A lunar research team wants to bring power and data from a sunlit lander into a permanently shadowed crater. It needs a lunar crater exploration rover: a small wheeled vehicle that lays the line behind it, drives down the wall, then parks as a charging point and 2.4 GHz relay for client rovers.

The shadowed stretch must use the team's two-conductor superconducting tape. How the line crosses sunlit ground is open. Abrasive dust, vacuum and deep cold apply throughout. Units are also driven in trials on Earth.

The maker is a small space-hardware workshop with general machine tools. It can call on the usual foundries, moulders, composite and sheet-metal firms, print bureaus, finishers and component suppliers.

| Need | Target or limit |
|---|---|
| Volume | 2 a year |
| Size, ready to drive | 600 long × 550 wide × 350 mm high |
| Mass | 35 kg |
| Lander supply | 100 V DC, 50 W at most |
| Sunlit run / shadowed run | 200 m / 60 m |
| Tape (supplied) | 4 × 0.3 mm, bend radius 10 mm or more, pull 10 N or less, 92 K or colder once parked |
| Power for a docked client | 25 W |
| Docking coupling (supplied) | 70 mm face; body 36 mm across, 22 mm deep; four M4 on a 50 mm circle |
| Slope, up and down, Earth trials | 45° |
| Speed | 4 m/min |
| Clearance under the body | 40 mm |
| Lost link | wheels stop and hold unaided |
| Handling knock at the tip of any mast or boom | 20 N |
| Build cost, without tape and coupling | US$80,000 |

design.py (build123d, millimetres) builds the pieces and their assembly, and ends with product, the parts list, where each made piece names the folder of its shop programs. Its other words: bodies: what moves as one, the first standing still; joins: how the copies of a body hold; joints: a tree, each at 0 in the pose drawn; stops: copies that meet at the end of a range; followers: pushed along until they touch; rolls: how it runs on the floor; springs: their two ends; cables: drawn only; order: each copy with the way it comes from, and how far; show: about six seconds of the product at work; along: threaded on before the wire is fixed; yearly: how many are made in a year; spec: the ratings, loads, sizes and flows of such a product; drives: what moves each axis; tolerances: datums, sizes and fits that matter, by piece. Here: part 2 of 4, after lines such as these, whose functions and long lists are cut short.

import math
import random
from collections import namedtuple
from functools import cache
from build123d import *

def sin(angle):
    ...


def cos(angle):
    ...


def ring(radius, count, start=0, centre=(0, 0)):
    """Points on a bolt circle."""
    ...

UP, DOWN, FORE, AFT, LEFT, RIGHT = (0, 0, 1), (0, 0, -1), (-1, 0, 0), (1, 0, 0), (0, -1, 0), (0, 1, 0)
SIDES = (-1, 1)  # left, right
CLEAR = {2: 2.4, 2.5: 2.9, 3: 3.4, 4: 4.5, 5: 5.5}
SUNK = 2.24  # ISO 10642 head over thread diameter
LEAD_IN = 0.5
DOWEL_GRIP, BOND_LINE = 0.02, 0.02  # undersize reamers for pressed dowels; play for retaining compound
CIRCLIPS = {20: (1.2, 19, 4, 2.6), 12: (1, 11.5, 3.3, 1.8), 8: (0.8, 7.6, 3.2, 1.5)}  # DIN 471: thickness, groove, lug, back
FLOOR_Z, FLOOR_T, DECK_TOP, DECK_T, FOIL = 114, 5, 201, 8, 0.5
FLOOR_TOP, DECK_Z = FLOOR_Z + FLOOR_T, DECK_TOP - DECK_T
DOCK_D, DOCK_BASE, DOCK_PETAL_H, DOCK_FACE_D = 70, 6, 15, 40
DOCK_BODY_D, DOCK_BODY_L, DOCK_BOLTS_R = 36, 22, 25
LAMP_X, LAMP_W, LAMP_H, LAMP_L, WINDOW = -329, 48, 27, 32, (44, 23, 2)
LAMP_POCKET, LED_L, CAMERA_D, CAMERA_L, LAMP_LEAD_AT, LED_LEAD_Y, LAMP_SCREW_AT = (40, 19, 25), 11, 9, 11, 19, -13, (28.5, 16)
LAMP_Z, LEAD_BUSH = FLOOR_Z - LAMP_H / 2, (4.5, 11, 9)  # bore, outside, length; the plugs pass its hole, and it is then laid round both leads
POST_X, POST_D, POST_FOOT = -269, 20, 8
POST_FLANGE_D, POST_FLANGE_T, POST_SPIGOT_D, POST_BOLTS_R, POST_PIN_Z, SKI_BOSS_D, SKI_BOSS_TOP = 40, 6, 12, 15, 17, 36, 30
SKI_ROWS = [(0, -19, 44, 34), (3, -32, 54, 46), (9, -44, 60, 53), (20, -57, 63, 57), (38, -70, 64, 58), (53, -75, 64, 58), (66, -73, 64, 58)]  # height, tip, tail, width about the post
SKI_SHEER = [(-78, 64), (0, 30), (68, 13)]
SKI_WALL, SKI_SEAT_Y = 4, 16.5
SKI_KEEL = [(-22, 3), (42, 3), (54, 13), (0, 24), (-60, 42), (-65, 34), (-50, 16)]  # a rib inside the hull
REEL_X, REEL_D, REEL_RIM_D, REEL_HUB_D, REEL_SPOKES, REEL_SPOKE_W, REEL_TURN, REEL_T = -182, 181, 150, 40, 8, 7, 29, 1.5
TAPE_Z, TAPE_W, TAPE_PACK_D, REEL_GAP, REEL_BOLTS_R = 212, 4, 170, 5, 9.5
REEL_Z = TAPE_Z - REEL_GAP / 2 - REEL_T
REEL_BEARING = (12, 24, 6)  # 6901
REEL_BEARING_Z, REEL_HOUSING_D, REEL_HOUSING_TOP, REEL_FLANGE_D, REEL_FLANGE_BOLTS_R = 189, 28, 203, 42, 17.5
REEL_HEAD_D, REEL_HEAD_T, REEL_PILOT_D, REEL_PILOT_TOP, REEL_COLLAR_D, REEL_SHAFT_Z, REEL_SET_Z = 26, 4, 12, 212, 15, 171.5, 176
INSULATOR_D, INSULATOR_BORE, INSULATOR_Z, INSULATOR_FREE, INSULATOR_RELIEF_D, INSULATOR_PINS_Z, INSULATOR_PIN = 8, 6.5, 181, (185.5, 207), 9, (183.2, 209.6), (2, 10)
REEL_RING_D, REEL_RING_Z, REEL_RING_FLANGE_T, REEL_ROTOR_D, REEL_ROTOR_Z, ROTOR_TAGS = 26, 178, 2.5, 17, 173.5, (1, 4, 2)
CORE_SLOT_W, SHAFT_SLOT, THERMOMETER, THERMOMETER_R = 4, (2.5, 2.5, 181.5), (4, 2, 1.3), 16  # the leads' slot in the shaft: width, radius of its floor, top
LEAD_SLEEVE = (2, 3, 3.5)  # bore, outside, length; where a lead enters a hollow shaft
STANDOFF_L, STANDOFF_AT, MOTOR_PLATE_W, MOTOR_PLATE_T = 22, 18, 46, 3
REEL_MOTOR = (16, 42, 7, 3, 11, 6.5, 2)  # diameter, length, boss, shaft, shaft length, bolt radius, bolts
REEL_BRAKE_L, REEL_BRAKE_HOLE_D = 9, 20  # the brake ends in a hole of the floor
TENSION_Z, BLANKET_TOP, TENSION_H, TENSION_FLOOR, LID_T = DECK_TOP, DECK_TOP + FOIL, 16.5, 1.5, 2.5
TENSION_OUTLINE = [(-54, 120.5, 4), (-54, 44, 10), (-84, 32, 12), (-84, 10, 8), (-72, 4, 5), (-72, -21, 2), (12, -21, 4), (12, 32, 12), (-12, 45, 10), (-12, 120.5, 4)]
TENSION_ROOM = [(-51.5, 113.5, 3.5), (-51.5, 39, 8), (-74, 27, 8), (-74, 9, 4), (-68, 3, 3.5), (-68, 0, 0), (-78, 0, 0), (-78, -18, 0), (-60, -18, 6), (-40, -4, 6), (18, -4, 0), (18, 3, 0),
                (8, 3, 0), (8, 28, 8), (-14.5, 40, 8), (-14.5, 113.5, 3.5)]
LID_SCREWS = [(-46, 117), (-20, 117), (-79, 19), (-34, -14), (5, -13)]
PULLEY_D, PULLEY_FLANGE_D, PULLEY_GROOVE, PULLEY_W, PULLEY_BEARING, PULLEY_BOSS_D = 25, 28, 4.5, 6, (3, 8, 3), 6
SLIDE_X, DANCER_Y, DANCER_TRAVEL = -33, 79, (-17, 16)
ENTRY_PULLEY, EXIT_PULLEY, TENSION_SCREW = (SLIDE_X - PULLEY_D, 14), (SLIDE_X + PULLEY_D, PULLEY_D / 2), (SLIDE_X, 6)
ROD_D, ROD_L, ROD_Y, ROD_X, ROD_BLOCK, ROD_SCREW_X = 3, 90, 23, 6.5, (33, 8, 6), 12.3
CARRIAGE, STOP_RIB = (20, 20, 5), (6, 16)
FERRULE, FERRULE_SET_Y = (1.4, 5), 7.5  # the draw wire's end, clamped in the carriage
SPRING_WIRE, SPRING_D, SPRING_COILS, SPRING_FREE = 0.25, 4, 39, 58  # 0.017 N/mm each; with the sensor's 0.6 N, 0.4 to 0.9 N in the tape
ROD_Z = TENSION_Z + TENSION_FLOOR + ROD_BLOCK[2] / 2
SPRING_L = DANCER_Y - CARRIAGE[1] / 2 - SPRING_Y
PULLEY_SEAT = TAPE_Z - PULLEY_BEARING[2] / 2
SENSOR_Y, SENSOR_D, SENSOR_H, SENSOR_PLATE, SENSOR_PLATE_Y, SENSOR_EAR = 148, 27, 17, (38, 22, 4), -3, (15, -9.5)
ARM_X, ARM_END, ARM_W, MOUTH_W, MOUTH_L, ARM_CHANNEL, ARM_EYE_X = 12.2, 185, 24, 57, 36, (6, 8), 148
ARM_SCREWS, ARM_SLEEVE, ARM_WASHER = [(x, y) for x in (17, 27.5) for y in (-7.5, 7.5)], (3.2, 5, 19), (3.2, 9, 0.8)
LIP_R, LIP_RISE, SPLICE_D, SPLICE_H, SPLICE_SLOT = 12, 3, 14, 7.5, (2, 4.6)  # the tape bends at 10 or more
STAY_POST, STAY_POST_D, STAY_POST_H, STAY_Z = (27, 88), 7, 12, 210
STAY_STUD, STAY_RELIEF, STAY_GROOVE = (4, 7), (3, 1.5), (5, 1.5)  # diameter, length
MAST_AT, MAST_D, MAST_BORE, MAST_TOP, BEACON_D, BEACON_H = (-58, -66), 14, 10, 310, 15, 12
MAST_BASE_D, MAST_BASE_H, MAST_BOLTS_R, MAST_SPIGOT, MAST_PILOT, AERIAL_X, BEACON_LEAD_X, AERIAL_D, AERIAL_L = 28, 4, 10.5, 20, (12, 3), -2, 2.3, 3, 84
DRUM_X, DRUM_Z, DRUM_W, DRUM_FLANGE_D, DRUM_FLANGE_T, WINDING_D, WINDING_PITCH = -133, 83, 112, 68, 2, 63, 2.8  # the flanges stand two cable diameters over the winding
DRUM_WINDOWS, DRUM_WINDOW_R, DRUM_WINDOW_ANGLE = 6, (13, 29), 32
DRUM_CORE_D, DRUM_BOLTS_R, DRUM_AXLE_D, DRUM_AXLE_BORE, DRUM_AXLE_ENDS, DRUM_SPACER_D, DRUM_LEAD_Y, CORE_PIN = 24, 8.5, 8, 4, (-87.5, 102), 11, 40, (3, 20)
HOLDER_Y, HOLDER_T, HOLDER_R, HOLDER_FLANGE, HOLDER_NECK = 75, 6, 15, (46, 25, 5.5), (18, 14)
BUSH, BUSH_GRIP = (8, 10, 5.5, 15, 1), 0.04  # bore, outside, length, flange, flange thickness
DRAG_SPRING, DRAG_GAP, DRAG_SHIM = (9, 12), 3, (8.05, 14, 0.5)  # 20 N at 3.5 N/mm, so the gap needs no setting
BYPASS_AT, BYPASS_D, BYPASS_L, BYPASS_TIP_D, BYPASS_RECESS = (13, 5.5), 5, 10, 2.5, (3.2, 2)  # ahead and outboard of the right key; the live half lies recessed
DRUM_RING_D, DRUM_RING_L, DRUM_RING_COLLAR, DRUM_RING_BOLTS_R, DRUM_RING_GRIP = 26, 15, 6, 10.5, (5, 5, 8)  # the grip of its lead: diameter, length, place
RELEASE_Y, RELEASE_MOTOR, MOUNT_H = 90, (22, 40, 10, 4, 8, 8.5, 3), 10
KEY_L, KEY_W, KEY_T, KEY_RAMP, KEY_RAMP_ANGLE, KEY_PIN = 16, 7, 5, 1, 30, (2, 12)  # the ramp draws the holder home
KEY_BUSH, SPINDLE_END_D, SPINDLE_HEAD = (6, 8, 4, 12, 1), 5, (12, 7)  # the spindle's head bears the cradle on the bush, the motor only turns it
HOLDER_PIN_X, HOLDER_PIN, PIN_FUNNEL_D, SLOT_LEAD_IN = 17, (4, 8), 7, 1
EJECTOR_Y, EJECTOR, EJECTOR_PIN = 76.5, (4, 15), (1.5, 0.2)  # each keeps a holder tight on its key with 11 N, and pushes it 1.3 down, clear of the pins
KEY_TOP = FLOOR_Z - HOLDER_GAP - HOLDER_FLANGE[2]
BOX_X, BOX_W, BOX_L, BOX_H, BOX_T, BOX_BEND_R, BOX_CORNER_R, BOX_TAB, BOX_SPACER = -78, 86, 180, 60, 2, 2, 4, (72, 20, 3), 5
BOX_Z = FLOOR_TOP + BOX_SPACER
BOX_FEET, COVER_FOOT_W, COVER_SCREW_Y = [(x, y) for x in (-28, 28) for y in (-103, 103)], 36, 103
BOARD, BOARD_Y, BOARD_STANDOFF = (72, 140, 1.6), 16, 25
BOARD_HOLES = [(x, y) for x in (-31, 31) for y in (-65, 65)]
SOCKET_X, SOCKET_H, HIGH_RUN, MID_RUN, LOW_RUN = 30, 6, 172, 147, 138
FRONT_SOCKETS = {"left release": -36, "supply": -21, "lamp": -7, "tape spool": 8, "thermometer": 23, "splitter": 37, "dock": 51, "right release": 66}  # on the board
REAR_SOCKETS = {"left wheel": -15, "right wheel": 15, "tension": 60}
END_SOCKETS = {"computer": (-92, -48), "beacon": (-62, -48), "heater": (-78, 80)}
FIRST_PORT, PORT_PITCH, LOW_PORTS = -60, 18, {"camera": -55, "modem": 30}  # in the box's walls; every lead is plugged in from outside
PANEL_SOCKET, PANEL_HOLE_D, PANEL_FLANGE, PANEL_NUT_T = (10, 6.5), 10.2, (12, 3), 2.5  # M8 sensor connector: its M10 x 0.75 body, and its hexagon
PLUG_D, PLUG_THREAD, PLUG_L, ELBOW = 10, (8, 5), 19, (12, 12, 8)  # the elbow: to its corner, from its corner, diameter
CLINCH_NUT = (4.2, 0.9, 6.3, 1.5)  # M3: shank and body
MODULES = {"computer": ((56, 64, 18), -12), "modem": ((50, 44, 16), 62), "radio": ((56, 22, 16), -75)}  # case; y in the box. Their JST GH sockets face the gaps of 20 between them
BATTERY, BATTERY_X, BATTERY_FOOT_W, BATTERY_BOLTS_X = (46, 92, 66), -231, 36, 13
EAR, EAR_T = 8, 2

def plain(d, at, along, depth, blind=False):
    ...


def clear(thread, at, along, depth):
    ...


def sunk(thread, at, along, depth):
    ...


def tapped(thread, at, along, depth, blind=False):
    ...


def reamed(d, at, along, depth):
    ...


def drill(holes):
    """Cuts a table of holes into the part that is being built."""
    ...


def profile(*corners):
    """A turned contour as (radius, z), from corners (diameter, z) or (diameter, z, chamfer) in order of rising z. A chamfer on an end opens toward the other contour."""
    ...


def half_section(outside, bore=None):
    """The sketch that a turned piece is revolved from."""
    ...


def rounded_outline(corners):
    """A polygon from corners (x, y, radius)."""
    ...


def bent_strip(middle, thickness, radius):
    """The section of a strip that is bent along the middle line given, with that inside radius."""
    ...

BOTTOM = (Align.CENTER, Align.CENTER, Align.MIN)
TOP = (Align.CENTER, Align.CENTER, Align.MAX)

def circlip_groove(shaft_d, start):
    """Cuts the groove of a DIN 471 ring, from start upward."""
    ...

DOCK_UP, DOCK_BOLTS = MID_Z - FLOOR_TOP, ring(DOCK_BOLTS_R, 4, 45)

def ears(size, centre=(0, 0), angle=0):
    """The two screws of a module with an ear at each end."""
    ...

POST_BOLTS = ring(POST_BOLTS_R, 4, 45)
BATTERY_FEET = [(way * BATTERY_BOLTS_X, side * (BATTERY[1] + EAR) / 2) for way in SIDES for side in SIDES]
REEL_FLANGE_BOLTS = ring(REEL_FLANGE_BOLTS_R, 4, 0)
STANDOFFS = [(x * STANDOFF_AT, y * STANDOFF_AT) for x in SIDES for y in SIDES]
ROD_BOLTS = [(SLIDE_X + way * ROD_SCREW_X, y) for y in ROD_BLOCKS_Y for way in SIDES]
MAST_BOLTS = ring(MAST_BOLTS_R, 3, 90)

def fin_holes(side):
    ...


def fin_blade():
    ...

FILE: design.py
def make_left_fin():
    with BuildPart() as fin:
        add(fin_blade())
        drill(fin_holes(-1))
    return fin.part


def make_right_fin():
    with BuildPart() as fin:
        add(fin_blade())
        mirror(about=Plane.XY, mode=Mode.REPLACE)
        drill(fin_holes(1))
    return fin.part


# ================================================================ nose
def make_dock():
    top = DOCK_BASE + DOCK_PETAL_H
    with BuildPart() as dock:
        revolve(half_section(profile((DOCK_D, DOCK_BASE), (DOCK_D - 10, top)), profile((DOCK_FACE_D + 4, DOCK_BASE), (DOCK_D - 16, top))), Axis.Z)
        with BuildSketch(Plane.XZ, Plane.YZ):
            Polygon((-4, DOCK_BASE), (4, DOCK_BASE), (19, top), (-19, top), align=None)
        extrude(amount=DOCK_D, both=True, mode=Mode.SUBTRACT)  # leaves four guide petals
        Cylinder(DOCK_D / 2, DOCK_BASE, align=BOTTOM)
        Cylinder(DOCK_FACE_D / 2, DOCK_BASE + 4, align=BOTTOM)  # contact plate
        with Locations((0, 0, DOCK_BASE + 4)):
            for radius, count in ((5, 6), (10, 12), (15.5, 18)):
                with PolarLocations(radius, count):
                    Cylinder(1, 1.5, align=BOTTOM)  # spring contacts
        Cylinder(DOCK_BODY_D / 2, DOCK_BODY_L, align=TOP)  # latch drive and sockets
        with Locations(*DOCK_BOLTS):
            Cylinder(2, DOCK_BASE + 1, align=BOTTOM, mode=Mode.SUBTRACT)
    return dock.part


LAMP_HOLES = ([tapped(3, (way * LAMP_SCREW_AT[1], LAMP_H / 2, -LAMP_SCREW_AT[0]), LEFT, 8, blind=True) for way in SIDES]
              + [plain(LEAD_BUSH[1], (0, LAMP_H / 2, -LAMP_LEAD_AT), LEFT, (LAMP_H - LAMP_POCKET[1]) / 2)])


def make_lamp_housing():
    with BuildPart() as housing:
        with BuildSketch():
            add(rounded_outline([(-LAMP_W / 2, -LAMP_H / 2, 5), (LAMP_W / 2, -LAMP_H / 2, 5), (LAMP_W / 2, LAMP_H / 2, 0), (-LAMP_W / 2, LAMP_H / 2, 0)]))
        extrude(amount=LAMP_L, dir=DOWN)
        with BuildSketch():
            RectangleRounded(WINDOW[0] + 0.4, WINDOW[1] + 0.4, 4.7)
        extrude(amount=-WINDOW[2], mode=Mode.SUBTRACT)
        with BuildSketch():
            RectangleRounded(*LAMP_POCKET[:2], 4.5)
        extrude(amount=-LAMP_POCKET[2], mode=Mode.SUBTRACT)
        drill(LAMP_HOLES)
    return housing.part


def make_lamp_window():
    with BuildPart() as window:
        with BuildSketch():
            RectangleRounded(*WINDOW[:2], 4.5)
        extrude(amount=WINDOW[2])
    return window.part


def make_led_module():
    with BuildPart() as module:
        with BuildSketch():
            RectangleRounded(LAMP_POCKET[0] - 0.2, LAMP_POCKET[1] - 0.2, 4.5)
            Circle(CAMERA_D / 2 + 0.05, mode=Mode.SUBTRACT)
        extrude(amount=-LED_L)
        with Locations(*[(way * 12, 0, 0) for way in SIDES]):
            Cone(2, 6.5, 7, align=TOP, mode=Mode.SUBTRACT)  # reflectors
    return module.part


def make_camera():
    with BuildPart() as camera:
        Cylinder(CAMERA_D / 2, CAMERA_L, align=TOP)
        Cone(1.5, 3, 1.5, align=TOP, mode=Mode.SUBTRACT)
    return camera.part


POST_OUTSIDE = profile((POST_D, POST_FOOT, 1), (POST_D, FLOOR_Z - POST_FLANGE_T), (POST_FLANGE_D, FLOOR_Z - POST_FLANGE_T, LEAD_IN), (POST_FLANGE_D, FLOOR_Z),
                       (POST_SPIGOT_D - 0.05, FLOOR_Z), (POST_SPIGOT_D - 0.05, FLOOR_TOP - 1, LEAD_IN))
POST_HOLES = [tapped(4, (x, y, FLOOR_Z), DOWN, POST_FLANGE_T) for x, y in POST_BOLTS] + [tapped(5, (0, POST_D / 2, POST_PIN_Z), LEFT, POST_D)]


def make_ski_post():
    with BuildPart() as post:
        revolve(half_section(POST_OUTSIDE), Axis.Z)
        drill(POST_HOLES)
    return post.part


def ski_hull(wall=0):
    with BuildPart() as hull:
        for z, tip, tail, width in SKI_ROWS:
            with BuildSketch(Plane(((tip + tail) / 2, 0, z + wall))):
                SlotOverall(tail - tip - 2 * wall, width - 2 * wall)
        loft()
    return hull.part


def make_ski():
    with BuildPart() as ski:
        add(ski_hull())
        add(ski_hull(SKI_WALL), mode=Mode.SUBTRACT)
        with BuildSketch(Plane.XZ):
            with BuildLine():
                sheer = ThreePointArc(*SKI_SHEER)
                Polyline(sheer @ 1, (SKI_SHEER[-1][0], 80), (SKI_SHEER[0][0], 80), sheer @ 0)
            make_face()
        extrude(amount=40, both=True, mode=Mode.SUBTRACT)
        with Locations((0, 0, SKI_WALL / 2)):
            Cylinder(SKI_BOSS_D / 2, SKI_BOSS_TOP - SKI_WALL / 2, align=BOTTOM)
        with BuildSketch(Plane.XZ):
            Polygon(*SKI_KEEL, align=None)
        extrude(amount=SKI_WALL / 2, both=True)
        with Locations((0, 0, POST_FOOT)):
            Cylinder(POST_D / 2 + 0.15, 40, align=BOTTOM, mode=Mode.SUBTRACT)
        drill([plain(11, (0, SKI_SEAT_Y, POST_PIN_Z), RIGHT, 20), clear(5, (0, SKI_BOSS_D / 2, POST_PIN_Z), LEFT, SKI_BOSS_D / 2)])
    return ski.part


# ================================================================ tape spool
REEL_BOLTS = ring(REEL_BOLTS_R, 4, 45)
REEL_FLANGE_HOLES = [sunk(2.5, (x, y, REEL_T), DOWN, REEL_T) for x, y in REEL_BOLTS]


def make_tape_flange():
    with BuildPart() as flange:
        with BuildSketch(mode=Mode.PRIVATE) as windows:
            Circle(REEL_RIM_D / 2)
            Circle(REEL_HUB_D / 2, mode=Mode.SUBTRACT)
            with PolarLocations(0, REEL_SPOKES // 2, 0, 180):
                Rectangle(REEL_D, REEL_SPOKE_W, mode=Mode.SUBTRACT)
            fillet(windows.vertices(), 2)
        with BuildSketch():
            Circle(REEL_D / 2)
            add(windows.sketch, mode=Mode.SUBTRACT)
            Circle(REEL_PILOT_D / 2 + 0.1, mode=Mode.SUBTRACT)
        extrude(amount=REEL_T)
        drill(REEL_FLANGE_HOLES)
    return flange.part


REEL_CORE_OUTSIDE = profile((REEL_HUB_D, 0), (REEL_HUB_D, REEL_GAP))
REEL_CORE_BORE = profile((REEL_PILOT_D + 0.2, 0), (REEL_PILOT_D + 0.2, REEL_GAP))
REEL_CORE_HOLES = [clear(2.5, (x, y, REEL_GAP), DOWN, REEL_GAP) for x, y in REEL_BOLTS]


def make_tape_core():
    with BuildPart() as core:
        revolve(half_section(REEL_CORE_OUTSIDE, REEL_CORE_BORE), Axis.Z)
        Box(REEL_HUB_D, CORE_SLOT_W, REEL_GAP, align=(Align.MIN, Align.CENTER, Align.MIN), mode=Mode.SUBTRACT)  # the lead runs in here to the tape's end, which lies unbent on the rim
        drill(REEL_CORE_HOLES)
    return core.part


def make_tape_pack():
    with BuildPart() as pack:
        Cylinder(TAPE_PACK_D / 2, TAPE_W)
        Cylinder(REEL_HUB_D / 2, TAPE_W, mode=Mode.SUBTRACT)
    return pack.part


REEL_BEARING_TOP, REEL_HEAD_Z = REEL_BEARING_Z + 2 * REEL_BEARING[2], REEL_Z - REEL_HEAD_T
REEL_GROOVE, INSULATOR_SEAT_D = REEL_BEARING_Z - CIRCLIPS[REEL_BEARING[0]][0] - 0.1, INSULATOR_D + 2 * BOND_LINE
REEL_SHAFT_OUTSIDE = profile((REEL_BEARING[0], REEL_SHAFT_Z, LEAD_IN), (REEL_BEARING[0], REEL_BEARING_TOP), (REEL_COLLAR_D, REEL_BEARING_TOP), (REEL_COLLAR_D, REEL_HOUSING_TOP, 0.3))
REEL_SHAFT_BORE = profile((REEL_MOTOR[3], REEL_SHAFT_Z), (REEL_MOTOR[3], INSULATOR_Z - 1.55), (INSULATOR_BORE, INSULATOR_Z - 0.5), (INSULATOR_BORE, INSULATOR_Z), (INSULATOR_SEAT_D, INSULATOR_Z),
                          (INSULATOR_SEAT_D, INSULATOR_FREE[0] - LEAD_IN), (INSULATOR_RELIEF_D, INSULATOR_FREE[0]), (INSULATOR_RELIEF_D, REEL_HOUSING_TOP, -0.3))
REEL_SHAFT_HOLES = [tapped(3, (REEL_BEARING[0] / 2, 0, REEL_SET_Z), FORE, REEL_BEARING[0]),
                    reamed(INSULATOR_PIN[0] - DOWEL_GRIP, (0, REEL_BEARING[0] / 2, INSULATOR_PINS_Z[0]), LEFT, REEL_BEARING[0])]
SHAFT_SLOT_L = 2 * (SHAFT_SLOT[2] - REEL_SHAFT_Z)


def make_tape_shaft():
    with BuildPart() as shaft:
        revolve(half_section(REEL_SHAFT_OUTSIDE, REEL_SHAFT_BORE), Axis.Z)
        circlip_groove(REEL_BEARING[0], REEL_GROOVE)
        with BuildSketch(Plane((-SHAFT_SLOT[1], 0, REEL_SHAFT_Z), x_dir=UP, z_dir=FORE)):
            SlotOverall(SHAFT_SLOT_L, SHAFT_SLOT[0])
        extrude(amount=REEL_BEARING[0], mode=Mode.SUBTRACT)  # the leads pass under the slip ring's rotor to its end face
        drill(REEL_SHAFT_HOLES)
    return shaft.part


INSULATOR_HOLES = [reamed(INSULATOR_PIN[0] + BOND_LINE, (0, INSULATOR_D / 2, z), LEFT, INSULATOR_D) for z in INSULATOR_PINS_Z]


def make_spool_insulator():
    with BuildPart() as tube:
        with BuildSketch(Plane.XY.offset(INSULATOR_Z)):
            Circle(INSULATOR_D / 2)
            Circle(INSULATOR_BORE / 2, mode=Mode.SUBTRACT)
        extrude(amount=REEL_PILOT_TOP - INSULATOR_Z)
        drill(INSULATOR_HOLES)
    return tube.part


REEL_HEAD_OUTSIDE = profile((REEL_HEAD_D, REEL_HEAD_Z, 0.3), (REEL_HEAD_D, REEL_Z, 0.3), (REEL_PILOT_D, REEL_Z), (REEL_PILOT_D, REEL_PILOT_TOP, LEAD_IN))
REEL_HEAD_BORE = profile((INSULATOR_RELIEF_D, REEL_HEAD_Z), (INSULATOR_RELIEF_D, INSULATOR_FREE[1]), (INSULATOR_SEAT_D, INSULATOR_FREE[1] + LEAD_IN), (INSULATOR_SEAT_D, REEL_PILOT_TOP))
REEL_HEAD_HOLES = ([tapped(2.5, (x, y, REEL_Z), DOWN, REEL_HEAD_T) for x, y in REEL_BOLTS]
                   + [reamed(INSULATOR_PIN[0] - DOWEL_GRIP, (0, REEL_PILOT_D / 2, INSULATOR_PINS_Z[1]), LEFT, REEL_PILOT_D)])


def make_spool_head():
    with BuildPart() as head:
        revolve(half_section(REEL_HEAD_OUTSIDE, REEL_HEAD_BORE), Axis.Z)
        drill(REEL_HEAD_HOLES)
    return head.part


REEL_HOUSING_OUTSIDE = profile((REEL_FLANGE_D, REEL_BEARING_Z, 0.3), (REEL_FLANGE_D, DECK_Z, 0.3), (REEL_HOUSING_D, DECK_Z), (REEL_HOUSING_D, REEL_HOUSING_TOP, LEAD_IN))
REEL_HOUSING_BORE = profile((REEL_BEARING[1], REEL_BEARING_Z, -0.3), (REEL_BEARING[1], REEL_BEARING_TOP + 0.1), (20, REEL_BEARING_TOP + 0.1), (20, REEL_HOUSING_TOP))
REEL_HOUSING_HOLES = [clear(3, (x, y, REEL_BEARING_Z), UP, DECK_Z - REEL_BEARING_Z) for x, y in REEL_FLANGE_BOLTS]


def make_tape_housing():
    with BuildPart() as housing:
        revolve(half_section(REEL_HOUSING_OUTSIDE, REEL_HOUSING_BORE), Axis.Z)
        drill(REEL_HOUSING_HOLES)
    return housing.part


def make_tape_slip_ring_stator():
    under = REEL_BEARING_Z - REEL_RING_FLANGE_T
    with BuildPart() as stator:
        revolve(half_section(profile((REEL_RING_D, REEL_RING_Z, LEAD_IN), (REEL_RING_D, under), (REEL_FLANGE_D, under), (REEL_FLANGE_D, REEL_BEARING_Z)),
                             profile((REEL_ROTOR_D + 0.1, REEL_RING_Z), (REEL_ROTOR_D + 0.1, under + 0.5), (21, under + 0.5), (21, REEL_BEARING_Z))), Axis.Z)
        drill([clear(3, (x, y, under), UP, REEL_RING_FLANGE_T) for x, y in REEL_FLANGE_BOLTS])
    return stator.part


def make_tape_slip_ring_rotor():
    with BuildPart() as rotor:
        with BuildSketch(Plane.XY.offset(REEL_ROTOR_Z)):
            Circle(REEL_ROTOR_D / 2)
            Circle(REEL_BEARING[0] / 2 + 0.02, mode=Mode.SUBTRACT)
        extrude(amount=REEL_BEARING_Z - REEL_RING_FLANGE_T - REEL_ROTOR_Z)
        with Locations((ROTOR_TAGS[0] - REEL_ROTOR_D / 2, 0, REEL_ROTOR_Z)):
            Box(*ROTOR_TAGS, align=TOP)  # solder tags
        drill([plain(3.1, (0, 0, REEL_SET_Z), AFT, 9)])
    return rotor.part


REEL_MOTOR_BOLTS = ring(REEL_MOTOR[5], REEL_MOTOR[6], 90)
MOTOR_PLATE_HOLES = [sunk(2, (x, y, MOTOR_PLATE_T), DOWN, MOTOR_PLATE_T) for x, y in REEL_MOTOR_BOLTS] + [reamed(REEL_MOTOR[2], (0, 0, 0), UP, MOTOR_PLATE_T)]


def make_motor_plate():
    with BuildPart() as plate:
        with BuildSketch():
            RectangleRounded(MOTOR_PLATE_W, MOTOR_PLATE_W, 4)
            with Locations(*STANDOFFS):
                Circle(CLEAR[3] / 2, mode=Mode.SUBTRACT)
        extrude(amount=MOTOR_PLATE_T)
        drill(MOTOR_PLATE_HOLES)
    return plate.part


def make_gear_motor(d, length, boss_d, shaft_d, shaft_l, bolts_r, bolts):
    with BuildPart() as motor:
        Cylinder(d / 2, length, align=TOP)
        chamfer(motor.edges().sort_by(Axis.Z)[0], 0.8)
        with BuildSketch(Plane.XY.offset(-0.42 * length), Plane.XY.offset(7 - length)):
            Circle(d / 2)
            Circle(d / 2 - 0.3, mode=Mode.SUBTRACT)
        extrude(amount=0.4, mode=Mode.SUBTRACT)  # gearbox, motor, encoder
        Cylinder(boss_d / 2 - 0.02, 1.5, align=BOTTOM)
        Hole(shaft_d / 2 + 0.05, 8)
        with Locations(*ring(bolts_r, bolts, 90)):
            Hole(1, 4)
    return motor.part


def make_tape_brake():
    d = REEL_MOTOR[0]
    with BuildPart() as brake:
        revolve(half_section(profile((d, -REEL_BRAKE_L, LEAD_IN), (d, -3), (d - 2, -3), (d - 2, -2), (d, -2), (d, 0, LEAD_IN))), Axis.Z)
    return brake.part


def make_gear_motor_shaft(d, length, boss_d, shaft_d, shaft_l, bolts_r, bolts):
    with BuildPart() as shaft:
        revolve(half_section(profile((shaft_d - 0.02, -8), (shaft_d - 0.02, shaft_l, 0.3))), Axis.Z)
        with Locations((shaft_d - 0.5, 0, shaft_l)):
            Box(shaft_d, shaft_d, 7, align=TOP, mode=Mode.SUBTRACT)  # the flat
    return shaft.part


# ================================================================ tension unit
STOP_RIB_Y = DANCER_Y + DANCER_TRAVEL[0] - CARRIAGE[1] / 2 - STOP_RIB[1] / 2
PULLEY_BOSS_H = PULLEY_SEAT - TENSION_Z
TENSION_HOLES = ([tapped(2.5, (x, y, TENSION_H), DOWN, 6.5, blind=True) for x, y in LID_SCREWS] + [tapped(3, (x, y, PULLEY_BOSS_H), DOWN, PULLEY_BOSS_H) for x, y in (ENTRY_PULLEY, EXIT_PULLEY)]
                 + [clear(3, (x, y, TENSION_FLOOR), DOWN, TENSION_FLOOR) for x, y in ROD_BOLTS + [TENSION_SCREW]])
TENSION_WIRE_HOLE = plain(2, (SLIDE_X, TENSION_OUTLINE[0][1], ROD_Z - TENSION_Z), LEFT, TENSION_OUTLINE[0][1] - TENSION_ROOM[0][1])


def make_tension_housing():
    with BuildPart() as housing:
        extrude(rounded_outline(TENSION_OUTLINE), TENSION_H, dir=UP)
        with BuildSketch(Plane.XY.offset(TENSION_FLOOR)):
            add(rounded_outline(TENSION_ROOM))
        extrude(amount=TENSION_H, dir=UP, mode=Mode.SUBTRACT)
        with Locations(ENTRY_PULLEY, EXIT_PULLEY):
            Cylinder(PULLEY_BOSS_D / 2, PULLEY_BOSS_H, align=BOTTOM)
        with Locations((SLIDE_X, STOP_RIB_Y, 0)):
            Box(*STOP_RIB, TENSION_FLOOR + ROD_BLOCK[2], align=BOTTOM)  # the carriage's stop at full tension
        drill(TENSION_HOLES + [TENSION_WIRE_HOLE])
    return housing.part


LID_HOLES = [sunk(2.5, (x, y, LID_T), DOWN, LID_T) for x, y in LID_SCREWS]


def make_tension_lid():
    with BuildPart() as lid:
        extrude(rounded_outline(TENSION_OUTLINE), LID_T, dir=UP)
        drill(LID_HOLES)
    return lid.part


ROD_BLOCK_HOLES = ([reamed(ROD_D + BOND_LINE, (way * ROD_X, ROD_BLOCK[1] / 2, 0), LEFT, ROD_BLOCK[1]) for way in SIDES] + [plain(2, (0, ROD_BLOCK[1] / 2, 0), LEFT, ROD_BLOCK[1])]
                   + [sunk(3, (way * ROD_SCREW_X, 0, ROD_BLOCK[2] / 2), DOWN, ROD_BLOCK[2]) for way in SIDES])


def make_rod_block():
    with BuildPart() as block:
        Box(*ROD_BLOCK)
        drill(ROD_BLOCK_HOLES)
    return block.part


CARRIAGE_BOSS_TOP = PULLEY_SEAT - ROD_Z
CARRIAGE_AXLE_HOLE = tapped(3, (0, 0, CARRIAGE_BOSS_TOP), DOWN, CARRIAGE_BOSS_TOP + CARRIAGE[2] / 2)
CARRIAGE_SET_HOLE = tapped(2, (0, FERRULE_SET_Y, CARRIAGE[2] / 2), DOWN, CARRIAGE[2])
CARRIAGE_HOLES = [reamed(ROD_D + 0.1, (way * ROD_X, CARRIAGE[1] / 2, 0), LEFT, CARRIAGE[1]) for way in SIDES] + [plain(FERRULE[0] + 0.1, (0, CARRIAGE[1] / 2, 0), LEFT, FERRULE[1], blind=True)]


def make_carriage():  # coated with PTFE, so that the rods take only 5% of the reading in vacuum
    with BuildPart() as carriage:
        Box(*CARRIAGE)
        Cylinder(PULLEY_BOSS_D / 2, CARRIAGE_BOSS_TOP, align=BOTTOM)
        drill([CARRIAGE_AXLE_HOLE, CARRIAGE_SET_HOLE])
        drill(CARRIAGE_HOLES)
    return carriage.part


PULLEY_OUTSIDE = profile((PULLEY_FLANGE_D, -PULLEY_W / 2), (PULLEY_FLANGE_D, -PULLEY_GROOVE / 2), (PULLEY_D, -PULLEY_GROOVE / 2), (PULLEY_D, PULLEY_GROOVE / 2),
                         (PULLEY_FLANGE_D, PULLEY_GROOVE / 2), (PULLEY_FLANGE_D, PULLEY_W / 2))
PULLEY_BORE = profile((PULLEY_BEARING[1] + BOND_LINE, -PULLEY_W / 2, -0.3), (PULLEY_BEARING[1] + BOND_LINE, PULLEY_BEARING[2] / 2), (6.8, PULLEY_BEARING[2] / 2), (6.8, PULLEY_W / 2))


def make_pulley():
    with BuildPart() as pulley:
        revolve(half_section(PULLEY_OUTSIDE, PULLEY_BORE), Axis.Z)
    return pulley.part


def make_tension_spring():
    with BuildPart() as spring:
        Cylinder(SPRING_D / 2, SPRING_L, align=BOTTOM)
        Hole(SPRING_D / 2 - SPRING_WIRE)
    return spring.part


def sensor_plan(margin=0):
    with BuildSketch() as plan:
        Circle(SENSOR_D / 2 + margin)
        with Locations((0, SENSOR_PLATE_Y)):
            RectangleRounded(SENSOR_PLATE[0] + 2 * margin, SENSOR_PLATE[1] + 2 * margin, SENSOR_PLATE[2] + margin)
    return plan.sketch


def make_draw_wire_sensor():
    with BuildPart() as sensor:
        Cylinder(SENSOR_D / 2, SENSOR_H, align=BOTTOM)
        chamfer(sensor.edges().sort_by(Axis.Z)[-1], 0.8)
        extrude(sensor_plan(), EAR_T, dir=UP)
        drill([clear(3, (way * SENSOR_EAR[0], SENSOR_EAR[1], 0), UP, EAR_T) for way in SIDES])
    return sensor.part


LID_TOP = TENSION_Z + TENSION_H + LID_T
ARM_H, ARM_TAPE_Z, MOUTH_INSIDE = LID_TOP - BLANKET_TOP, TAPE_Z - BLANKET_TOP, MOUTH_W - 5
BELL_RISE = (MOUTH_INSIDE - ARM_CHANNEL[0]) / 2
BELL_R = (MOUTH_L**2 + BELL_RISE**2) / (2 * BELL_RISE)
SPLICE_X = ARM_END - MOUTH_L + math.sqrt((BELL_R + SPLICE_D / 2) ** 2 - (BELL_R + ARM_CHANNEL[0] / 2) ** 2)  # where the splice seats in the bell, at 24 degrees


def flare(throat, mouth, start):
    """A bell mouth in plan, from a straight run that begins at start."""
    with BuildSketch() as plan:
        with BuildLine():
            run = Polyline((start, 0), (start, throat / 2), (ARM_END - MOUTH_L, throat / 2))
            bell = TangentArc(run @ 1, (ARM_END, mouth / 2), tangent=(1, 0))
            Line(bell @ 1, (ARM_END, 0))
            mirror(about=Plane.XZ)
        make_face()
    return plan.sketch


def tape_way():
    """The channel through the arm; its mouth flares to all four sides."""
    half, lip = ARM_CHANNEL[1] / 2, math.sqrt(LIP_RISE * (2 * LIP_R - LIP_RISE))
    with BuildPart() as way:
        extrude(flare(ARM_CHANNEL[0], MOUTH_INSIDE, ARM_X), ARM_H, both=True)
        with BuildSketch(Plane.XZ):
            with BuildLine():
                run = Polyline((ARM_X, 0), (ARM_X, half), (ARM_END - lip, half))
                bell = TangentArc(run @ 1, (ARM_END, half + LIP_RISE), tangent=(1, 0))
                Line(bell @ 1, (ARM_END, 0))
                mirror(about=Plane.XZ)
            make_face()
        extrude(amount=MOUTH_W, both=True, mode=Mode.INTERSECT)
    return way.part


def make_guide_arm():
    way = tape_way()
    with BuildPart() as arm:
        extrude(flare(ARM_W, MOUTH_W, ARM_X), ARM_H, dir=UP)
        with Locations((0, 0, ARM_TAPE_Z)):
            add(way, mode=Mode.SUBTRACT)
        with BuildSketch(Plane.XY.offset(STAY_Z - BLANKET_TOP - 2)):
            with Locations((ARM_EYE_X, 0)):
                SlotOverall(ARM_W + 12, 7, rotation=90)
                Rectangle(7, ARM_W - 2, mode=Mode.SUBTRACT)
            with Locations(*[(ARM_EYE_X, side * (ARM_W / 2 + 2.5)) for side in SIDES]):
                Circle(1.25, mode=Mode.SUBTRACT)
        extrude(amount=4, dir=UP)  # eyes for the stays
        drill([plain(ARM_SLEEVE[1] + 0.4, (x, y, ARM_H), DOWN, ARM_H) for x, y in ARM_SCREWS])
    return arm.part


def make_tape_splice():  # potted over the joint of tape and lead; until the drop, the tape is tensioned against it
    with BuildPart() as splice:
        with Locations((0, 0, -ARM_CHANNEL[1] / 2)):
            Cylinder(SPLICE_D / 2, SPLICE_H, align=BOTTOM)
        chamfer(splice.edges().filter_by(GeomType.CIRCLE), LEAD_IN)
        Box(SPLICE_D, *SPLICE_SLOT, mode=Mode.SUBTRACT)
    return splice.part


STAY_GROOVE_Z = [STAY_Z - DECK_TOP + way * STAY_GROOVE[1] / 2 for way in SIDES]
STAY_POST_OUTSIDE = profile((STAY_STUD[0], -STAY_STUD[1], LEAD_IN), (STAY_STUD[0], -STAY_RELIEF[1]), (STAY_RELIEF[0], -STAY_RELIEF[1]), (STAY_RELIEF[0], 0), (STAY_POST_D, 0),
                            (STAY_POST_D, STAY_GROOVE_Z[0]), *[(STAY_GROOVE[0], z) for z in STAY_GROOVE_Z], (STAY_POST_D, STAY_GROOVE_Z[1]), (STAY_POST_D, STAY_POST_H, LEAD_IN))
STAY_POST_HOLES = [plain(2, (STAY_POST_D / 2, 0, 4), FORE, STAY_POST_D)]  # for a tommy bar


def make_stay_post():
    with BuildPart() as post:
        revolve(half_section(STAY_POST_OUTSIDE), Axis.Z)
        drill(STAY_POST_HOLES)
    return post.part


# ================================================================ mast
MAST_L = MAST_TOP - BEACON_H - DECK_TOP - MAST_BASE_H
MAST_BASE_TOP = MAST_BASE_H + MAST_SPIGOT
MAST_BASE_OUTSIDE = profile((MAST_PILOT[0] - 0.1, -MAST_PILOT[1], LEAD_IN), (MAST_PILOT[0] - 0.1, 0), (MAST_BASE_D, 0), (MAST_BASE_D, MAST_BASE_H, LEAD_IN), (MAST_BORE - 0.2, MAST_BASE_H),
                            (MAST_BORE - 0.2, MAST_BASE_TOP, LEAD_IN))

MAST_BASE_HOLES = ([plain(d, (x, 0, z), way, (MAST_BASE_TOP + MAST_PILOT[1]) / 2) for x, d in ((AERIAL_X, AERIAL_D + 0.1), (BEACON_LEAD_X, LEAD_SLEEVE[1])) for z, way in ((MAST_BASE_TOP, DOWN), (-MAST_PILOT[1], UP))]
                   + [clear(3, (x, y, 0), UP, MAST_BASE_H) for x, y in MAST_BOLTS])


def make_mast_base():
    with BuildPart() as base:
        revolve(half_section(MAST_BASE_OUTSIDE), Axis.Z)
        drill(MAST_BASE_HOLES)
    return base.part


def make_mast_tube():
    with BuildPart() as tube:
        Cylinder(MAST_D / 2, MAST_L, align=BOTTOM)
        Hole(MAST_BORE / 2)
    return tube.part


BEACON_SPIGOT, BEACON_EDGE_R = 5, 4
BEACON_OUTSIDE = profile((MAST_BORE - 0.2, -BEACON_SPIGOT, LEAD_IN), (MAST_BORE - 0.2, 0), (BEACON_D, 0), (BEACON_D, BEACON_H))
BEACON_HOLE = plain(5.1, (0, 0, -BEACON_SPIGOT), UP, 10, blind=True)


def make_beacon_lens():
    with BuildPart() as lens:
        revolve(half_section(BEACON_OUTSIDE), Axis.Z)
        fillet(lens.edges().sort_by(Axis.Z)[-1], BEACON_EDGE_R)
        drill([BEACON_HOLE])
    return lens.part


def make_beacon_led():
    with BuildPart() as led:
        Cylinder(2.5, 8.6, align=BOTTOM)
        fillet(led.edges().sort_by(Axis.Z)[-1], 2.4)
        Cylinder(2.9, 1, align=BOTTOM)
        Box(3, 0.5, 4, align=TOP)
    return led.part


# ================================================================ copper spool, which is dropped with both holders
DRUM_BOLTS = ring(DRUM_BOLTS_R, 3, 30)
DRUM_CORE_OUTSIDE = profile((DRUM_CORE_D, -DRUM_W / 2, 0.3), (DRUM_CORE_D, DRUM_W / 2, 0.3))
DRUM_CORE_BORE = profile((DRUM_AXLE_D + 0.1, -DRUM_W / 2), (DRUM_AXLE_D + 0.1, DRUM_W / 2))
DRUM_CORE_HOLES = ([tapped(3, (x, y, side * DRUM_W / 2), (0, 0, -side), 7, blind=True) for side in SIDES for x, y in DRUM_BOLTS]
                   + [reamed(CORE_PIN[0] - DOWEL_GRIP, (DRUM_CORE_D / 2, 0, 0), FORE, DRUM_CORE_D), plain(5, (DRUM_CORE_D / 2, 0, DRUM_LEAD_Y), FORE, DRUM_CORE_D / 2, blind=True)])


def make_copper_core():
    with BuildPart() as core:
        revolve(half_section(DRUM_CORE_OUTSIDE, DRUM_CORE_BORE), Axis.Z)
        drill(DRUM_CORE_HOLES)
    return core.part


def make_copper_flange():
    inner, outer = DRUM_WINDOW_R
    half = DRUM_WINDOW_ANGLE / 2
    window = rounded_outline([(inner, -1.8, 1.2), (outer, -outer * sin(half), 2), (outer, outer * sin(half), 2), (inner, 1.8, 1.2)])
    with BuildPart() as flange:
        with BuildSketch():
            Circle(DRUM_FLANGE_D / 2)
            Circle(DRUM_AXLE_D / 2 + 0.1, mode=Mode.SUBTRACT)
            with PolarLocations(0, DRUM_WINDOWS):
                add(window, mode=Mode.SUBTRACT)
            with Locations(*DRUM_BOLTS):
                Circle(CLEAR[3] / 2, mode=Mode.SUBTRACT)
        extrude(amount=DRUM_FLANGE_T)
    return flange.part


def make_copper_winding():
    turns = round(DRUM_W / WINDING_PITCH)
    ribs = [(WINDING_D / 2 - 0.7 * (k % 2 == 0), DRUM_W * (k / (2 * turns) - 0.5)) for k in range(2 * turns + 1)]
    with BuildPart() as winding:
        revolve(half_section(ribs, profile((DRUM_CORE_D, -DRUM_W / 2), (DRUM_CORE_D, DRUM_W / 2))), Axis.Z)
    return winding.part


DRAG_SHIMS_Y = (HOLDER_Y + HOLDER_T, HOLDER_Y + HOLDER_T + DRAG_SHIM[2] + DRAG_GAP)
DRUM_GROOVE = -(DRAG_SHIMS_Y[1] + DRAG_SHIM[2] + CIRCLIPS[DRUM_AXLE_D][0])
DRUM_JOURNAL_D, DRUM_JOURNAL_Y = DRUM_AXLE_D - 0.03, HOLDER_Y - BUSH[4] - 1  # the ends run in the bushes, and take the shims and the slip ring
DRUM_AXLE_OUTSIDE = profile((DRUM_JOURNAL_D, DRUM_AXLE_ENDS[0], LEAD_IN), (DRUM_JOURNAL_D, -DRUM_JOURNAL_Y), (DRUM_AXLE_D, LEAD_IN - DRUM_JOURNAL_Y),
                            (DRUM_AXLE_D, DRUM_JOURNAL_Y - LEAD_IN), (DRUM_JOURNAL_D, DRUM_JOURNAL_Y), (DRUM_JOURNAL_D, DRUM_AXLE_ENDS[1], LEAD_IN))
DRUM_AXLE_HOLES = [reamed(CORE_PIN[0] + BOND_LINE, (DRUM_AXLE_D / 2, 0, 0), FORE, DRUM_AXLE_D),
                   plain(LEAD_SLEEVE[1], (DRUM_AXLE_D / 2, 0, DRUM_LEAD_Y), FORE, DRUM_AXLE_D / 2, blind=True)]  # the lead enters here, and leaves by the open right end


def make_copper_axle():
    with BuildPart() as axle:
        revolve(half_section(DRUM_AXLE_OUTSIDE), Axis.Z)
        Hole(DRUM_AXLE_BORE / 2)
        circlip_groove(DRUM_AXLE_D, DRUM_GROOVE)
        drill(DRUM_AXLE_HOLES)
    return axle.part


DRUM_SPACER_Y = DRUM_W / 2 + DRUM_FLANGE_T
DRUM_SPACER_L = HOLDER_Y - BUSH[4] - DRUM_SPACER_Y - 0.05
DRUM_SPACER_OUTSIDE = profile((DRUM_SPACER_D, 0, 0.3), (DRUM_SPACER_D, DRUM_SPACER_L, 0.3))
DRUM_SPACER_BORE = profile((DRUM_AXLE_D + 0.2, 0), (DRUM_AXLE_D + 0.2, DRUM_SPACER_L))


def make_copper_spacer():
    with BuildPart() as spacer:
        revolve(half_section(DRUM_SPACER_OUTSIDE, DRUM_SPACER_BORE), Axis.Z)
    return spacer.part


HOLDER_UNDER = KEY_TOP - DRUM_Z
HOLDER_TOP, HOLDER_KEY_AT = HOLDER_UNDER + HOLDER_FLANGE[2], RELEASE_Y - HOLDER_Y
DRUM_RING_BOLTS = ring(DRUM_RING_BOLTS_R, 2, 90)
HOLDER_HOLES = [reamed(BUSH[1], (0, 0, 0), UP, HOLDER_T)] + [sunk(2.5, (x, y, 0), UP, HOLDER_T) for x, y in DRUM_RING_BOLTS]
HOLDER_PIN_HOLES = [plain(HOLDER_PIN[0] + 0.3, (way * HOLDER_PIN_X, HOLDER_TOP, HOLDER_KEY_AT), LEFT, HOLDER_FLANGE[2])._replace(countersink=PIN_FUNNEL_D) for way in SIDES]
HOLDER_CONTACT_HOLE = plain(BYPASS_D + 0.1, (BYPASS_AT[0], HOLDER_TOP, HOLDER_KEY_AT + BYPASS_AT[1]), LEFT, HOLDER_FLANGE[2])
KEY_SLOT = (KEY_L + 1.6, KEY_W + 1.6)  # lets go within 8 degrees either way of the quarter turn


def holder_outline():
    half = HOLDER_FLANGE[0] / 2
    with BuildSketch() as outline:
        with BuildLine():
            top = Polyline((0, HOLDER_TOP), (half, HOLDER_TOP), (half, HOLDER_UNDER))
            neck = RadiusArc(top @ 1, HOLDER_NECK, -20)
            cheek = Line(neck @ 1, (HOLDER_R * cos(-10), HOLDER_R * sin(-10)))
            RadiusArc(cheek @ 1, (0, -HOLDER_R), HOLDER_R)
            mirror(about=Plane.YZ)
        make_face()
    return outline.sketch


def make_holder():
    with BuildPart() as holder:
        extrude(holder_outline(), HOLDER_T, dir=UP)
        with Locations((0, HOLDER_UNDER, 0)):
            Box(HOLDER_FLANGE[0], HOLDER_FLANGE[2], HOLDER_FLANGE[1], align=(Align.CENTER, Align.MIN, Align.MIN))
        with BuildSketch(Plane((0, HOLDER_UNDER, HOLDER_KEY_AT), x_dir=AFT, z_dir=RIGHT)):
            SlotOverall(*KEY_SLOT)
        extrude(amount=HOLDER_FLANGE[2], mode=Mode.SUBTRACT)
        chamfer(holder.faces().sort_by(Axis.Y)[-1].inner_wires()[0].edges(), SLOT_LEAD_IN)
        drill(HOLDER_HOLES + HOLDER_PIN_HOLES + [HOLDER_CONTACT_HOLE])
    return holder.part


KEY_BORE = reamed(SPINDLE_END_D + BOND_LINE, (0, 0, 0), DOWN, KEY_T)
KEY_PIN_HOLE = reamed(KEY_PIN[0] - DOWEL_GRIP, (KEY_L / 2, 0, -KEY_T / 2), FORE, KEY_L)


def make_release_key():  # a quarter turn lines the bar up with the holder's slot
    with BuildPart() as key:
        with BuildSketch(Plane.XY.offset(-KEY_RAMP)):
            bar = SlotOverall(KEY_L, KEY_W)
        extrude(amount=KEY_RAMP - KEY_T)
        extrude(Pos(0, 0, -KEY_RAMP) * bar, KEY_RAMP, dir=UP, taper=90 - KEY_RAMP_ANGLE)
        drill([KEY_BORE])
        drill([KEY_PIN_HOLE])
    return key.part


SPINDLE_SEAT, MOUNT_TOP = FLOOR_TOP + KEY_BUSH[4], FLOOR_TOP + MOUNT_H
SPINDLE_TOP, SPINDLE_SET_Z, SPINDLE_BORE_L = SPINDLE_SEAT + SPINDLE_HEAD[1], SPINDLE_SEAT + SPINDLE_HEAD[1] / 2, SPINDLE_HEAD[1] - 0.3
SPINDLE_OUTSIDE = profile((SPINDLE_END_D, KEY_TOP - KEY_T, 0.3), (SPINDLE_END_D, KEY_TOP), (KEY_BUSH[0], KEY_TOP), (KEY_BUSH[0], SPINDLE_SEAT), (SPINDLE_HEAD[0], SPINDLE_SEAT, 0.3), (SPINDLE_HEAD[0], SPINDLE_TOP, 0.3))
SPINDLE_HOLES = [tapped(3, (SPINDLE_HEAD[0] / 2, 0, SPINDLE_SET_Z), FORE, SPINDLE_HEAD[0]), reamed(KEY_PIN[0] + BOND_LINE, (SPINDLE_END_D / 2, 0, KEY_TOP - KEY_T / 2), FORE, SPINDLE_END_D)]


def make_key_spindle():
    with BuildPart() as spindle:
        revolve(half_section(SPINDLE_OUTSIDE), Axis.Z)
        drill([plain(RELEASE_MOTOR[3], (0, 0, SPINDLE_TOP), DOWN, SPINDLE_BORE_L, blind=True)])
        drill(SPINDLE_HOLES)
    return spindle.part


MOUNT_OUTSIDE = profile((RELEASE_MOTOR[0], FLOOR_TOP, 0.3), (RELEASE_MOTOR[0], MOUNT_TOP, 0.3))
MOUNT_BORE = profile((KEY_BUSH[3] + 0.2, FLOOR_TOP, -0.3), (KEY_BUSH[3] + 0.2, SPINDLE_TOP + 0.3), (RELEASE_MOTOR[2], SPINDLE_TOP + 0.3), (RELEASE_MOTOR[2], MOUNT_TOP))
MOUNT_HOLES = ([clear(2, (x, y, MOUNT_TOP), DOWN, MOUNT_H) for x, y in ring(*RELEASE_MOTOR[5:], 90)]
               + [plain(4, (0, -RELEASE_MOTOR[0] / 2, SPINDLE_SET_Z), RIGHT, RELEASE_MOTOR[0] / 2, blind=True)])  # to reach the set screw


def make_release_mount():
    with BuildPart() as mount:
        revolve(half_section(MOUNT_OUTSIDE, MOUNT_BORE), Axis.Z)
        drill(MOUNT_HOLES)
    return mount.part


def make_bush(bore, outside, length, flange, flange_t):
    with BuildPart() as bush:
        revolve(half_section(profile((flange, -flange_t), (flange, 0), (outside + BUSH_GRIP, 0), (outside + BUSH_GRIP, length - flange_t, 0.3)), profile((bore + 0.06, -flange_t), (bore + 0.06, length - flange_t))), Axis.Z)
    return bush.part


def make_ejector():
    """A spring plunger, its pin pressed in."""
    with BuildPart() as ejector:
        revolve(half_section(profile((EJECTOR_PIN[0], -EJECTOR_PIN[1]), (EJECTOR_PIN[0], 0), (EJECTOR[0], 0, 0.4), (EJECTOR[0], EJECTOR[1], 0.4))), Axis.Z)
        with Locations((0, 0, EJECTOR[1])):
            Box(EJECTOR[0], 0.6, 0.7, align=TOP, mode=Mode.SUBTRACT)
    return ejector.part


def make_bypass_plunger():
    with BuildPart() as plunger:
        revolve(half_section(profile((BYPASS_TIP_D, DRUM_Z + HOLDER_TOP - FLOOR_Z - BYPASS_RECESS[1], 0.3), (BYPASS_TIP_D, 0), (BYPASS_D, 0), (BYPASS_D, BYPASS_L, LEAD_IN))), Axis.Z)
    return plunger.part


def make_bypass_target():
    with BuildPart() as target:
        revolve(half_section(profile((BYPASS_D, 0, LEAD_IN), (BYPASS_D, HOLDER_FLANGE[2]))), Axis.Z)
        with Locations((0, 0, HOLDER_FLANGE[2])):
            Hole(BYPASS_RECESS[0] / 2, BYPASS_RECESS[1])
    return target.part


DRUM_RING_SET = DRUM_RING_L + DRUM_RING_COLLAR / 2


def make_copper_slip_ring_stator():
    with BuildPart() as stator:
        revolve(half_section(profile((DRUM_RING_D, 0), (DRUM_RING_D, DRUM_RING_L, 1)), profile((12.1, 0), (12.1, DRUM_RING_L))), Axis.Z)
        with Locations(*DRUM_RING_BOLTS):
            Hole(1.25, 6)
        with BuildSketch(Plane((1 - DRUM_RING_D / 2, 0, DRUM_RING_GRIP[2]), z_dir=FORE)):
            Circle(DRUM_RING_GRIP[0] / 2)
        extrude(amount=DRUM_RING_GRIP[1] + 1)  # grips the lead, which takes the tape's pull after the drop
    return stator.part


def make_copper_slip_ring_rotor():
    end = DRUM_RING_L + DRUM_RING_COLLAR
    with BuildPart() as rotor:
        revolve(half_section(profile((12, 0.5), (12, DRUM_RING_L + 0.05), (15, DRUM_RING_L + 0.05), (15, end, LEAD_IN)), profile((DRUM_AXLE_D + 0.04, 0.5), (DRUM_AXLE_D + 0.04, end))), Axis.Z)
        drill([plain(3, (0, 0, DRUM_RING_SET), AFT, 8)])
    return rotor.part


# ================================================================ electronics box
FRONT_PORTS = {**{name: (FIRST_PORT + k * PORT_PITCH, HIGH_RUN) for k, name in enumerate(FRONT_SOCKETS)}, **{name: (y, LOW_RUN) for name, y in LOW_PORTS.items()}}
REAR_PORTS = {name: (y, HIGH_RUN) for name, y in {**REAR_SOCKETS, "beacon": END_SOCKETS["beacon"][1], "aerial": MAST_AT[1]}.items()}
PORTS = {name: (way, y, z) for way, ports in zip(SIDES, (FRONT_PORTS, REAR_PORTS)) for name, (y, z) in ports.items()}  # each has a keying of its own
STRAIGHT_PLUGS = ["lamp", "camera", *REAR_PORTS]
ELBOW_PLUGS = {name: RIGHT if name in LOW_PORTS else DOWN for name in PORTS if name not in STRAIGHT_PLUGS}  # where the lead leaves
MODULE_BOLTS = [p for size, y in MODULES.values() for p in ears(size, (0, y))]
BOARD_BOLTS = [(x, y + BOARD_Y) for x, y in BOARD_HOLES]
COVER_BOLTS = [(0, side * COVER_SCREW_Y) for side in SIDES]
TRAY_NUTS = MODULE_BOLTS + BOARD_BOLTS + COVER_BOLTS
TRAY_HOLES = [plain(CLINCH_NUT[0], (x, y, BOX_T), DOWN, BOX_T) for x, y in TRAY_NUTS]
TRAY_SECTION = [(-(BOX_W - BOX_T) / 2, BOX_H), (-(BOX_W - BOX_T) / 2, BOX_T / 2), ((BOX_W - BOX_T) / 2, BOX_T / 2), ((BOX_W - BOX_T) / 2, BOX_H)]
COVER_Y, COVER_Z, COVER_END = BOX_L / 2 + 0.3 + BOX_T / 2, BOX_H + 0.3 + BOX_T / 2, BOX_L / 2 + BOX_TAB[1]
COVER_SECTION = [(-COVER_END, 1.5 * BOX_T), (-COVER_Y, 1.5 * BOX_T), (-COVER_Y, COVER_Z), (COVER_Y, COVER_Z), (COVER_Y, 1.5 * BOX_T), (COVER_END, 1.5 * BOX_T)]
COVER_FOOT_TOP = 2 * BOX_T + BOX_BEND_R + 1


def make_box_tray():
    with BuildPart() as tray:
        extrude(Plane.XZ * bent_strip(TRAY_SECTION, BOX_T, BOX_BEND_R), BOX_L / 2, both=True)
        fillet(tray.edges().filter_by(Axis.X).group_by(Axis.Z)[-1], BOX_CORNER_R)
        with BuildSketch():
            RectangleRounded(BOX_TAB[0], 2 * COVER_END, BOX_TAB[2])
            with Locations(*BOX_FEET):
                Circle(CLEAR[3] / 2, mode=Mode.SUBTRACT)
        extrude(amount=BOX_T)
        drill([plain(PANEL_HOLE_D, (way * BOX_W / 2, y, z - BOX_Z), (-way, 0, 0), BOX_T) for way, y, z in PORTS.values()] + TRAY_HOLES)
    return tray.part


def make_box_cover():
    with BuildPart() as cover:
        extrude(Plane.YZ * bent_strip(COVER_SECTION, BOX_T, BOX_BEND_R), BOX_W / 2, both=True)
        with Locations(*[(way * (BOX_W + COVER_FOOT_W) / 2, 0, 0) for way in SIDES]):
            Box(BOX_W, 3 * BOX_L, COVER_FOOT_TOP, align=BOTTOM, mode=Mode.SUBTRACT)  # the feet are narrower than the hood
        drill([clear(3, (x, y, BOX_T), UP, BOX_T) for x, y in COVER_BOLTS])
    return cover.part


def make_control_board():
    with BuildPart() as board:
        with BuildSketch():
            Rectangle(*BOARD[:2])
            with Locations(*BOARD_HOLES):
                Circle(1.6, mode=Mode.SUBTRACT)
        extrude(amount=BOARD[2])
    return board.part


def make_module(size, ribs=0):
    """A bought case with a screw ear at each end; ribs are its heat sink."""
    with BuildPart() as module:
        with BuildSketch():
            RectangleRounded(*size[:2], 2)
        extrude(amount=size[2])
        with BuildSketch():
            RectangleRounded(size[0] + 2 * EAR, 10, 3)
            with Locations(*ears(size)):
                Circle(CLEAR[3] / 2, mode=Mode.SUBTRACT)
        extrude(amount=EAR_T)
        if ribs:
            with Locations((0, 0, size[2])), GridLocations(4, 0, ribs, 1):
                Box(2, size[1], 4, align=TOP, mode=Mode.SUBTRACT)
    return module.part


def make_block(*size):
    with BuildPart() as block:
        Box(*size, align=BOTTOM)
    return block.part


def make_battery():
    with BuildPart() as battery:
        with BuildSketch():
            RectangleRounded(*BATTERY[:2], 4)
        extrude(amount=BATTERY[2])
        with BuildSketch():
            RectangleRounded(BATTERY_FOOT_W, BATTERY[1] + 2 * EAR, 3)
            with Locations(*BATTERY_FEET):
                Circle(CLEAR[3] / 2, mode=Mode.SUBTRACT)
        extrude(amount=EAR_T)
    return battery.part


def make_panel_socket():
    with BuildPart() as socket:
        with BuildSketch():
            RegularPolygon(PANEL_FLANGE[0] / 2, 6, major_radius=False)
        extrude(amount=PANEL_FLANGE[1])
        Cylinder(PANEL_SOCKET[0] / 2, PANEL_SOCKET[1], align=TOP)
        with Locations((0, 0, PANEL_FLANGE[1])):
            Hole(PLUG_THREAD[0] / 2, PLUG_THREAD[1] + 1.5)
    return socket.part


def make_panel_nut():
    with BuildPart() as nut:
        with BuildSketch():
            RegularPolygon(PANEL_FLANGE[0] / 2, 6, major_radius=False)
            Circle(PANEL_SOCKET[0] / 2, mode=Mode.SUBTRACT)
        extrude(amount=PANEL_NUT_T)
    return nut.part


def make_straight_plug():
    with BuildPart() as plug:
        revolve(half_section(profile((PLUG_THREAD[0], -PLUG_THREAD[1], LEAD_IN), (PLUG_THREAD[0], 0), (PLUG_D, 0), (PLUG_D, PLUG_L - 6), (PLUG_D - 3, PLUG_L))), Axis.Z)
    return plug.part


def make_elbow_plug():
    with BuildPart() as plug:
        revolve(half_section(profile((PLUG_THREAD[0], -PLUG_THREAD[1], LEAD_IN), (PLUG_THREAD[0], 0), (PLUG_D, 0), (PLUG_D, ELBOW[0] + PLUG_D / 2, LEAD_IN))), Axis.Z)
        with BuildSketch(Plane((0, 0, ELBOW[0]), z_dir=AFT)):
            Circle(ELBOW[2] / 2)
        extrude(amount=ELBOW[1])
    return plug.part


# ================================================================ standard parts
def hex_socket(across, top, depth):
    extrude(Plane.XY.offset(top) * Face(Wire.make_polygon(ring(across / 2 / cos(30), 6))), depth, dir=DOWN, mode=Mode.SUBTRACT)


@cache
def make_screw(kind, d, length):
    """ISO 4762 cap, ISO 7380 button, ISO 10642 countersunk or ISO 4026 set screw."""
    tip = [(0.39 * d, -length), (d / 2, -length + 0.11 * d)]
    cap_r = {3: 2.75, 4: 3.5, 5: 4.25}.get(d)
    head, top, across = {"cap": lambda: ([(d / 2, 0), (cap_r, 0), (cap_r, 0.9 * d), (cap_r - 0.1 * d, d)], d, 0.8 * d),
                         "button": lambda: ([(d / 2, 0), (0.95 * d, 0), (0.95 * d, 0.08 * d), (0.8 * d, 0.32 * d), (0.45 * d, 0.55 * d)], 0.55 * d, 0.65 * d),
                         "sunk": lambda: ([(d / 2, -0.62 * d), (SUNK * d / 2, 0)], 0, 0.64 * d),
                         "set": lambda: ([(d / 2, 0)], 0, 0.5 * d)}[kind]()
    with BuildPart() as screw:
        revolve(half_section(tip + head), Axis.Z)
        hex_socket(across, top, 0.42 * d)
    return screw.part


def make_pin(d, length):
    with BuildPart() as pin:
        revolve(half_section(profile((d, 0, 0.1 * d), (d, length, 0.1 * d))), Axis.Z)
    return pin.part


def make_ring(bore, outside, height):
    with BuildPart() as washer:
        Cylinder(outside / 2, height, align=BOTTOM)
        Hole(bore / 2)
    return washer.part


def make_inner_ring(bore, outside, width):
    land = bore + 0.32 * (outside - bore)
    with BuildPart() as inner:
        revolve(half_section(profile((land, 0), (land, width)), profile((bore, 0, -0.04 * width), (bore, width, -0.04 * width))), Axis.Z)
    return inner.part


def make_outer_ring(bore, outside, width):
    """With balls and shields."""
    inner, land = bore + 0.32 * (outside - bore) + 0.06, outside - 0.3 * (outside - bore)
    with BuildPart() as outer:
        revolve(half_section(profile((outside, 0, 0.04 * width), (outside, width, 0.04 * width)), profile((land, 0), (land, 0.3), (inner, 0.3), (inner, width - 0.3), (land, width - 0.3), (land, width))), Axis.Z)
    return outer.part
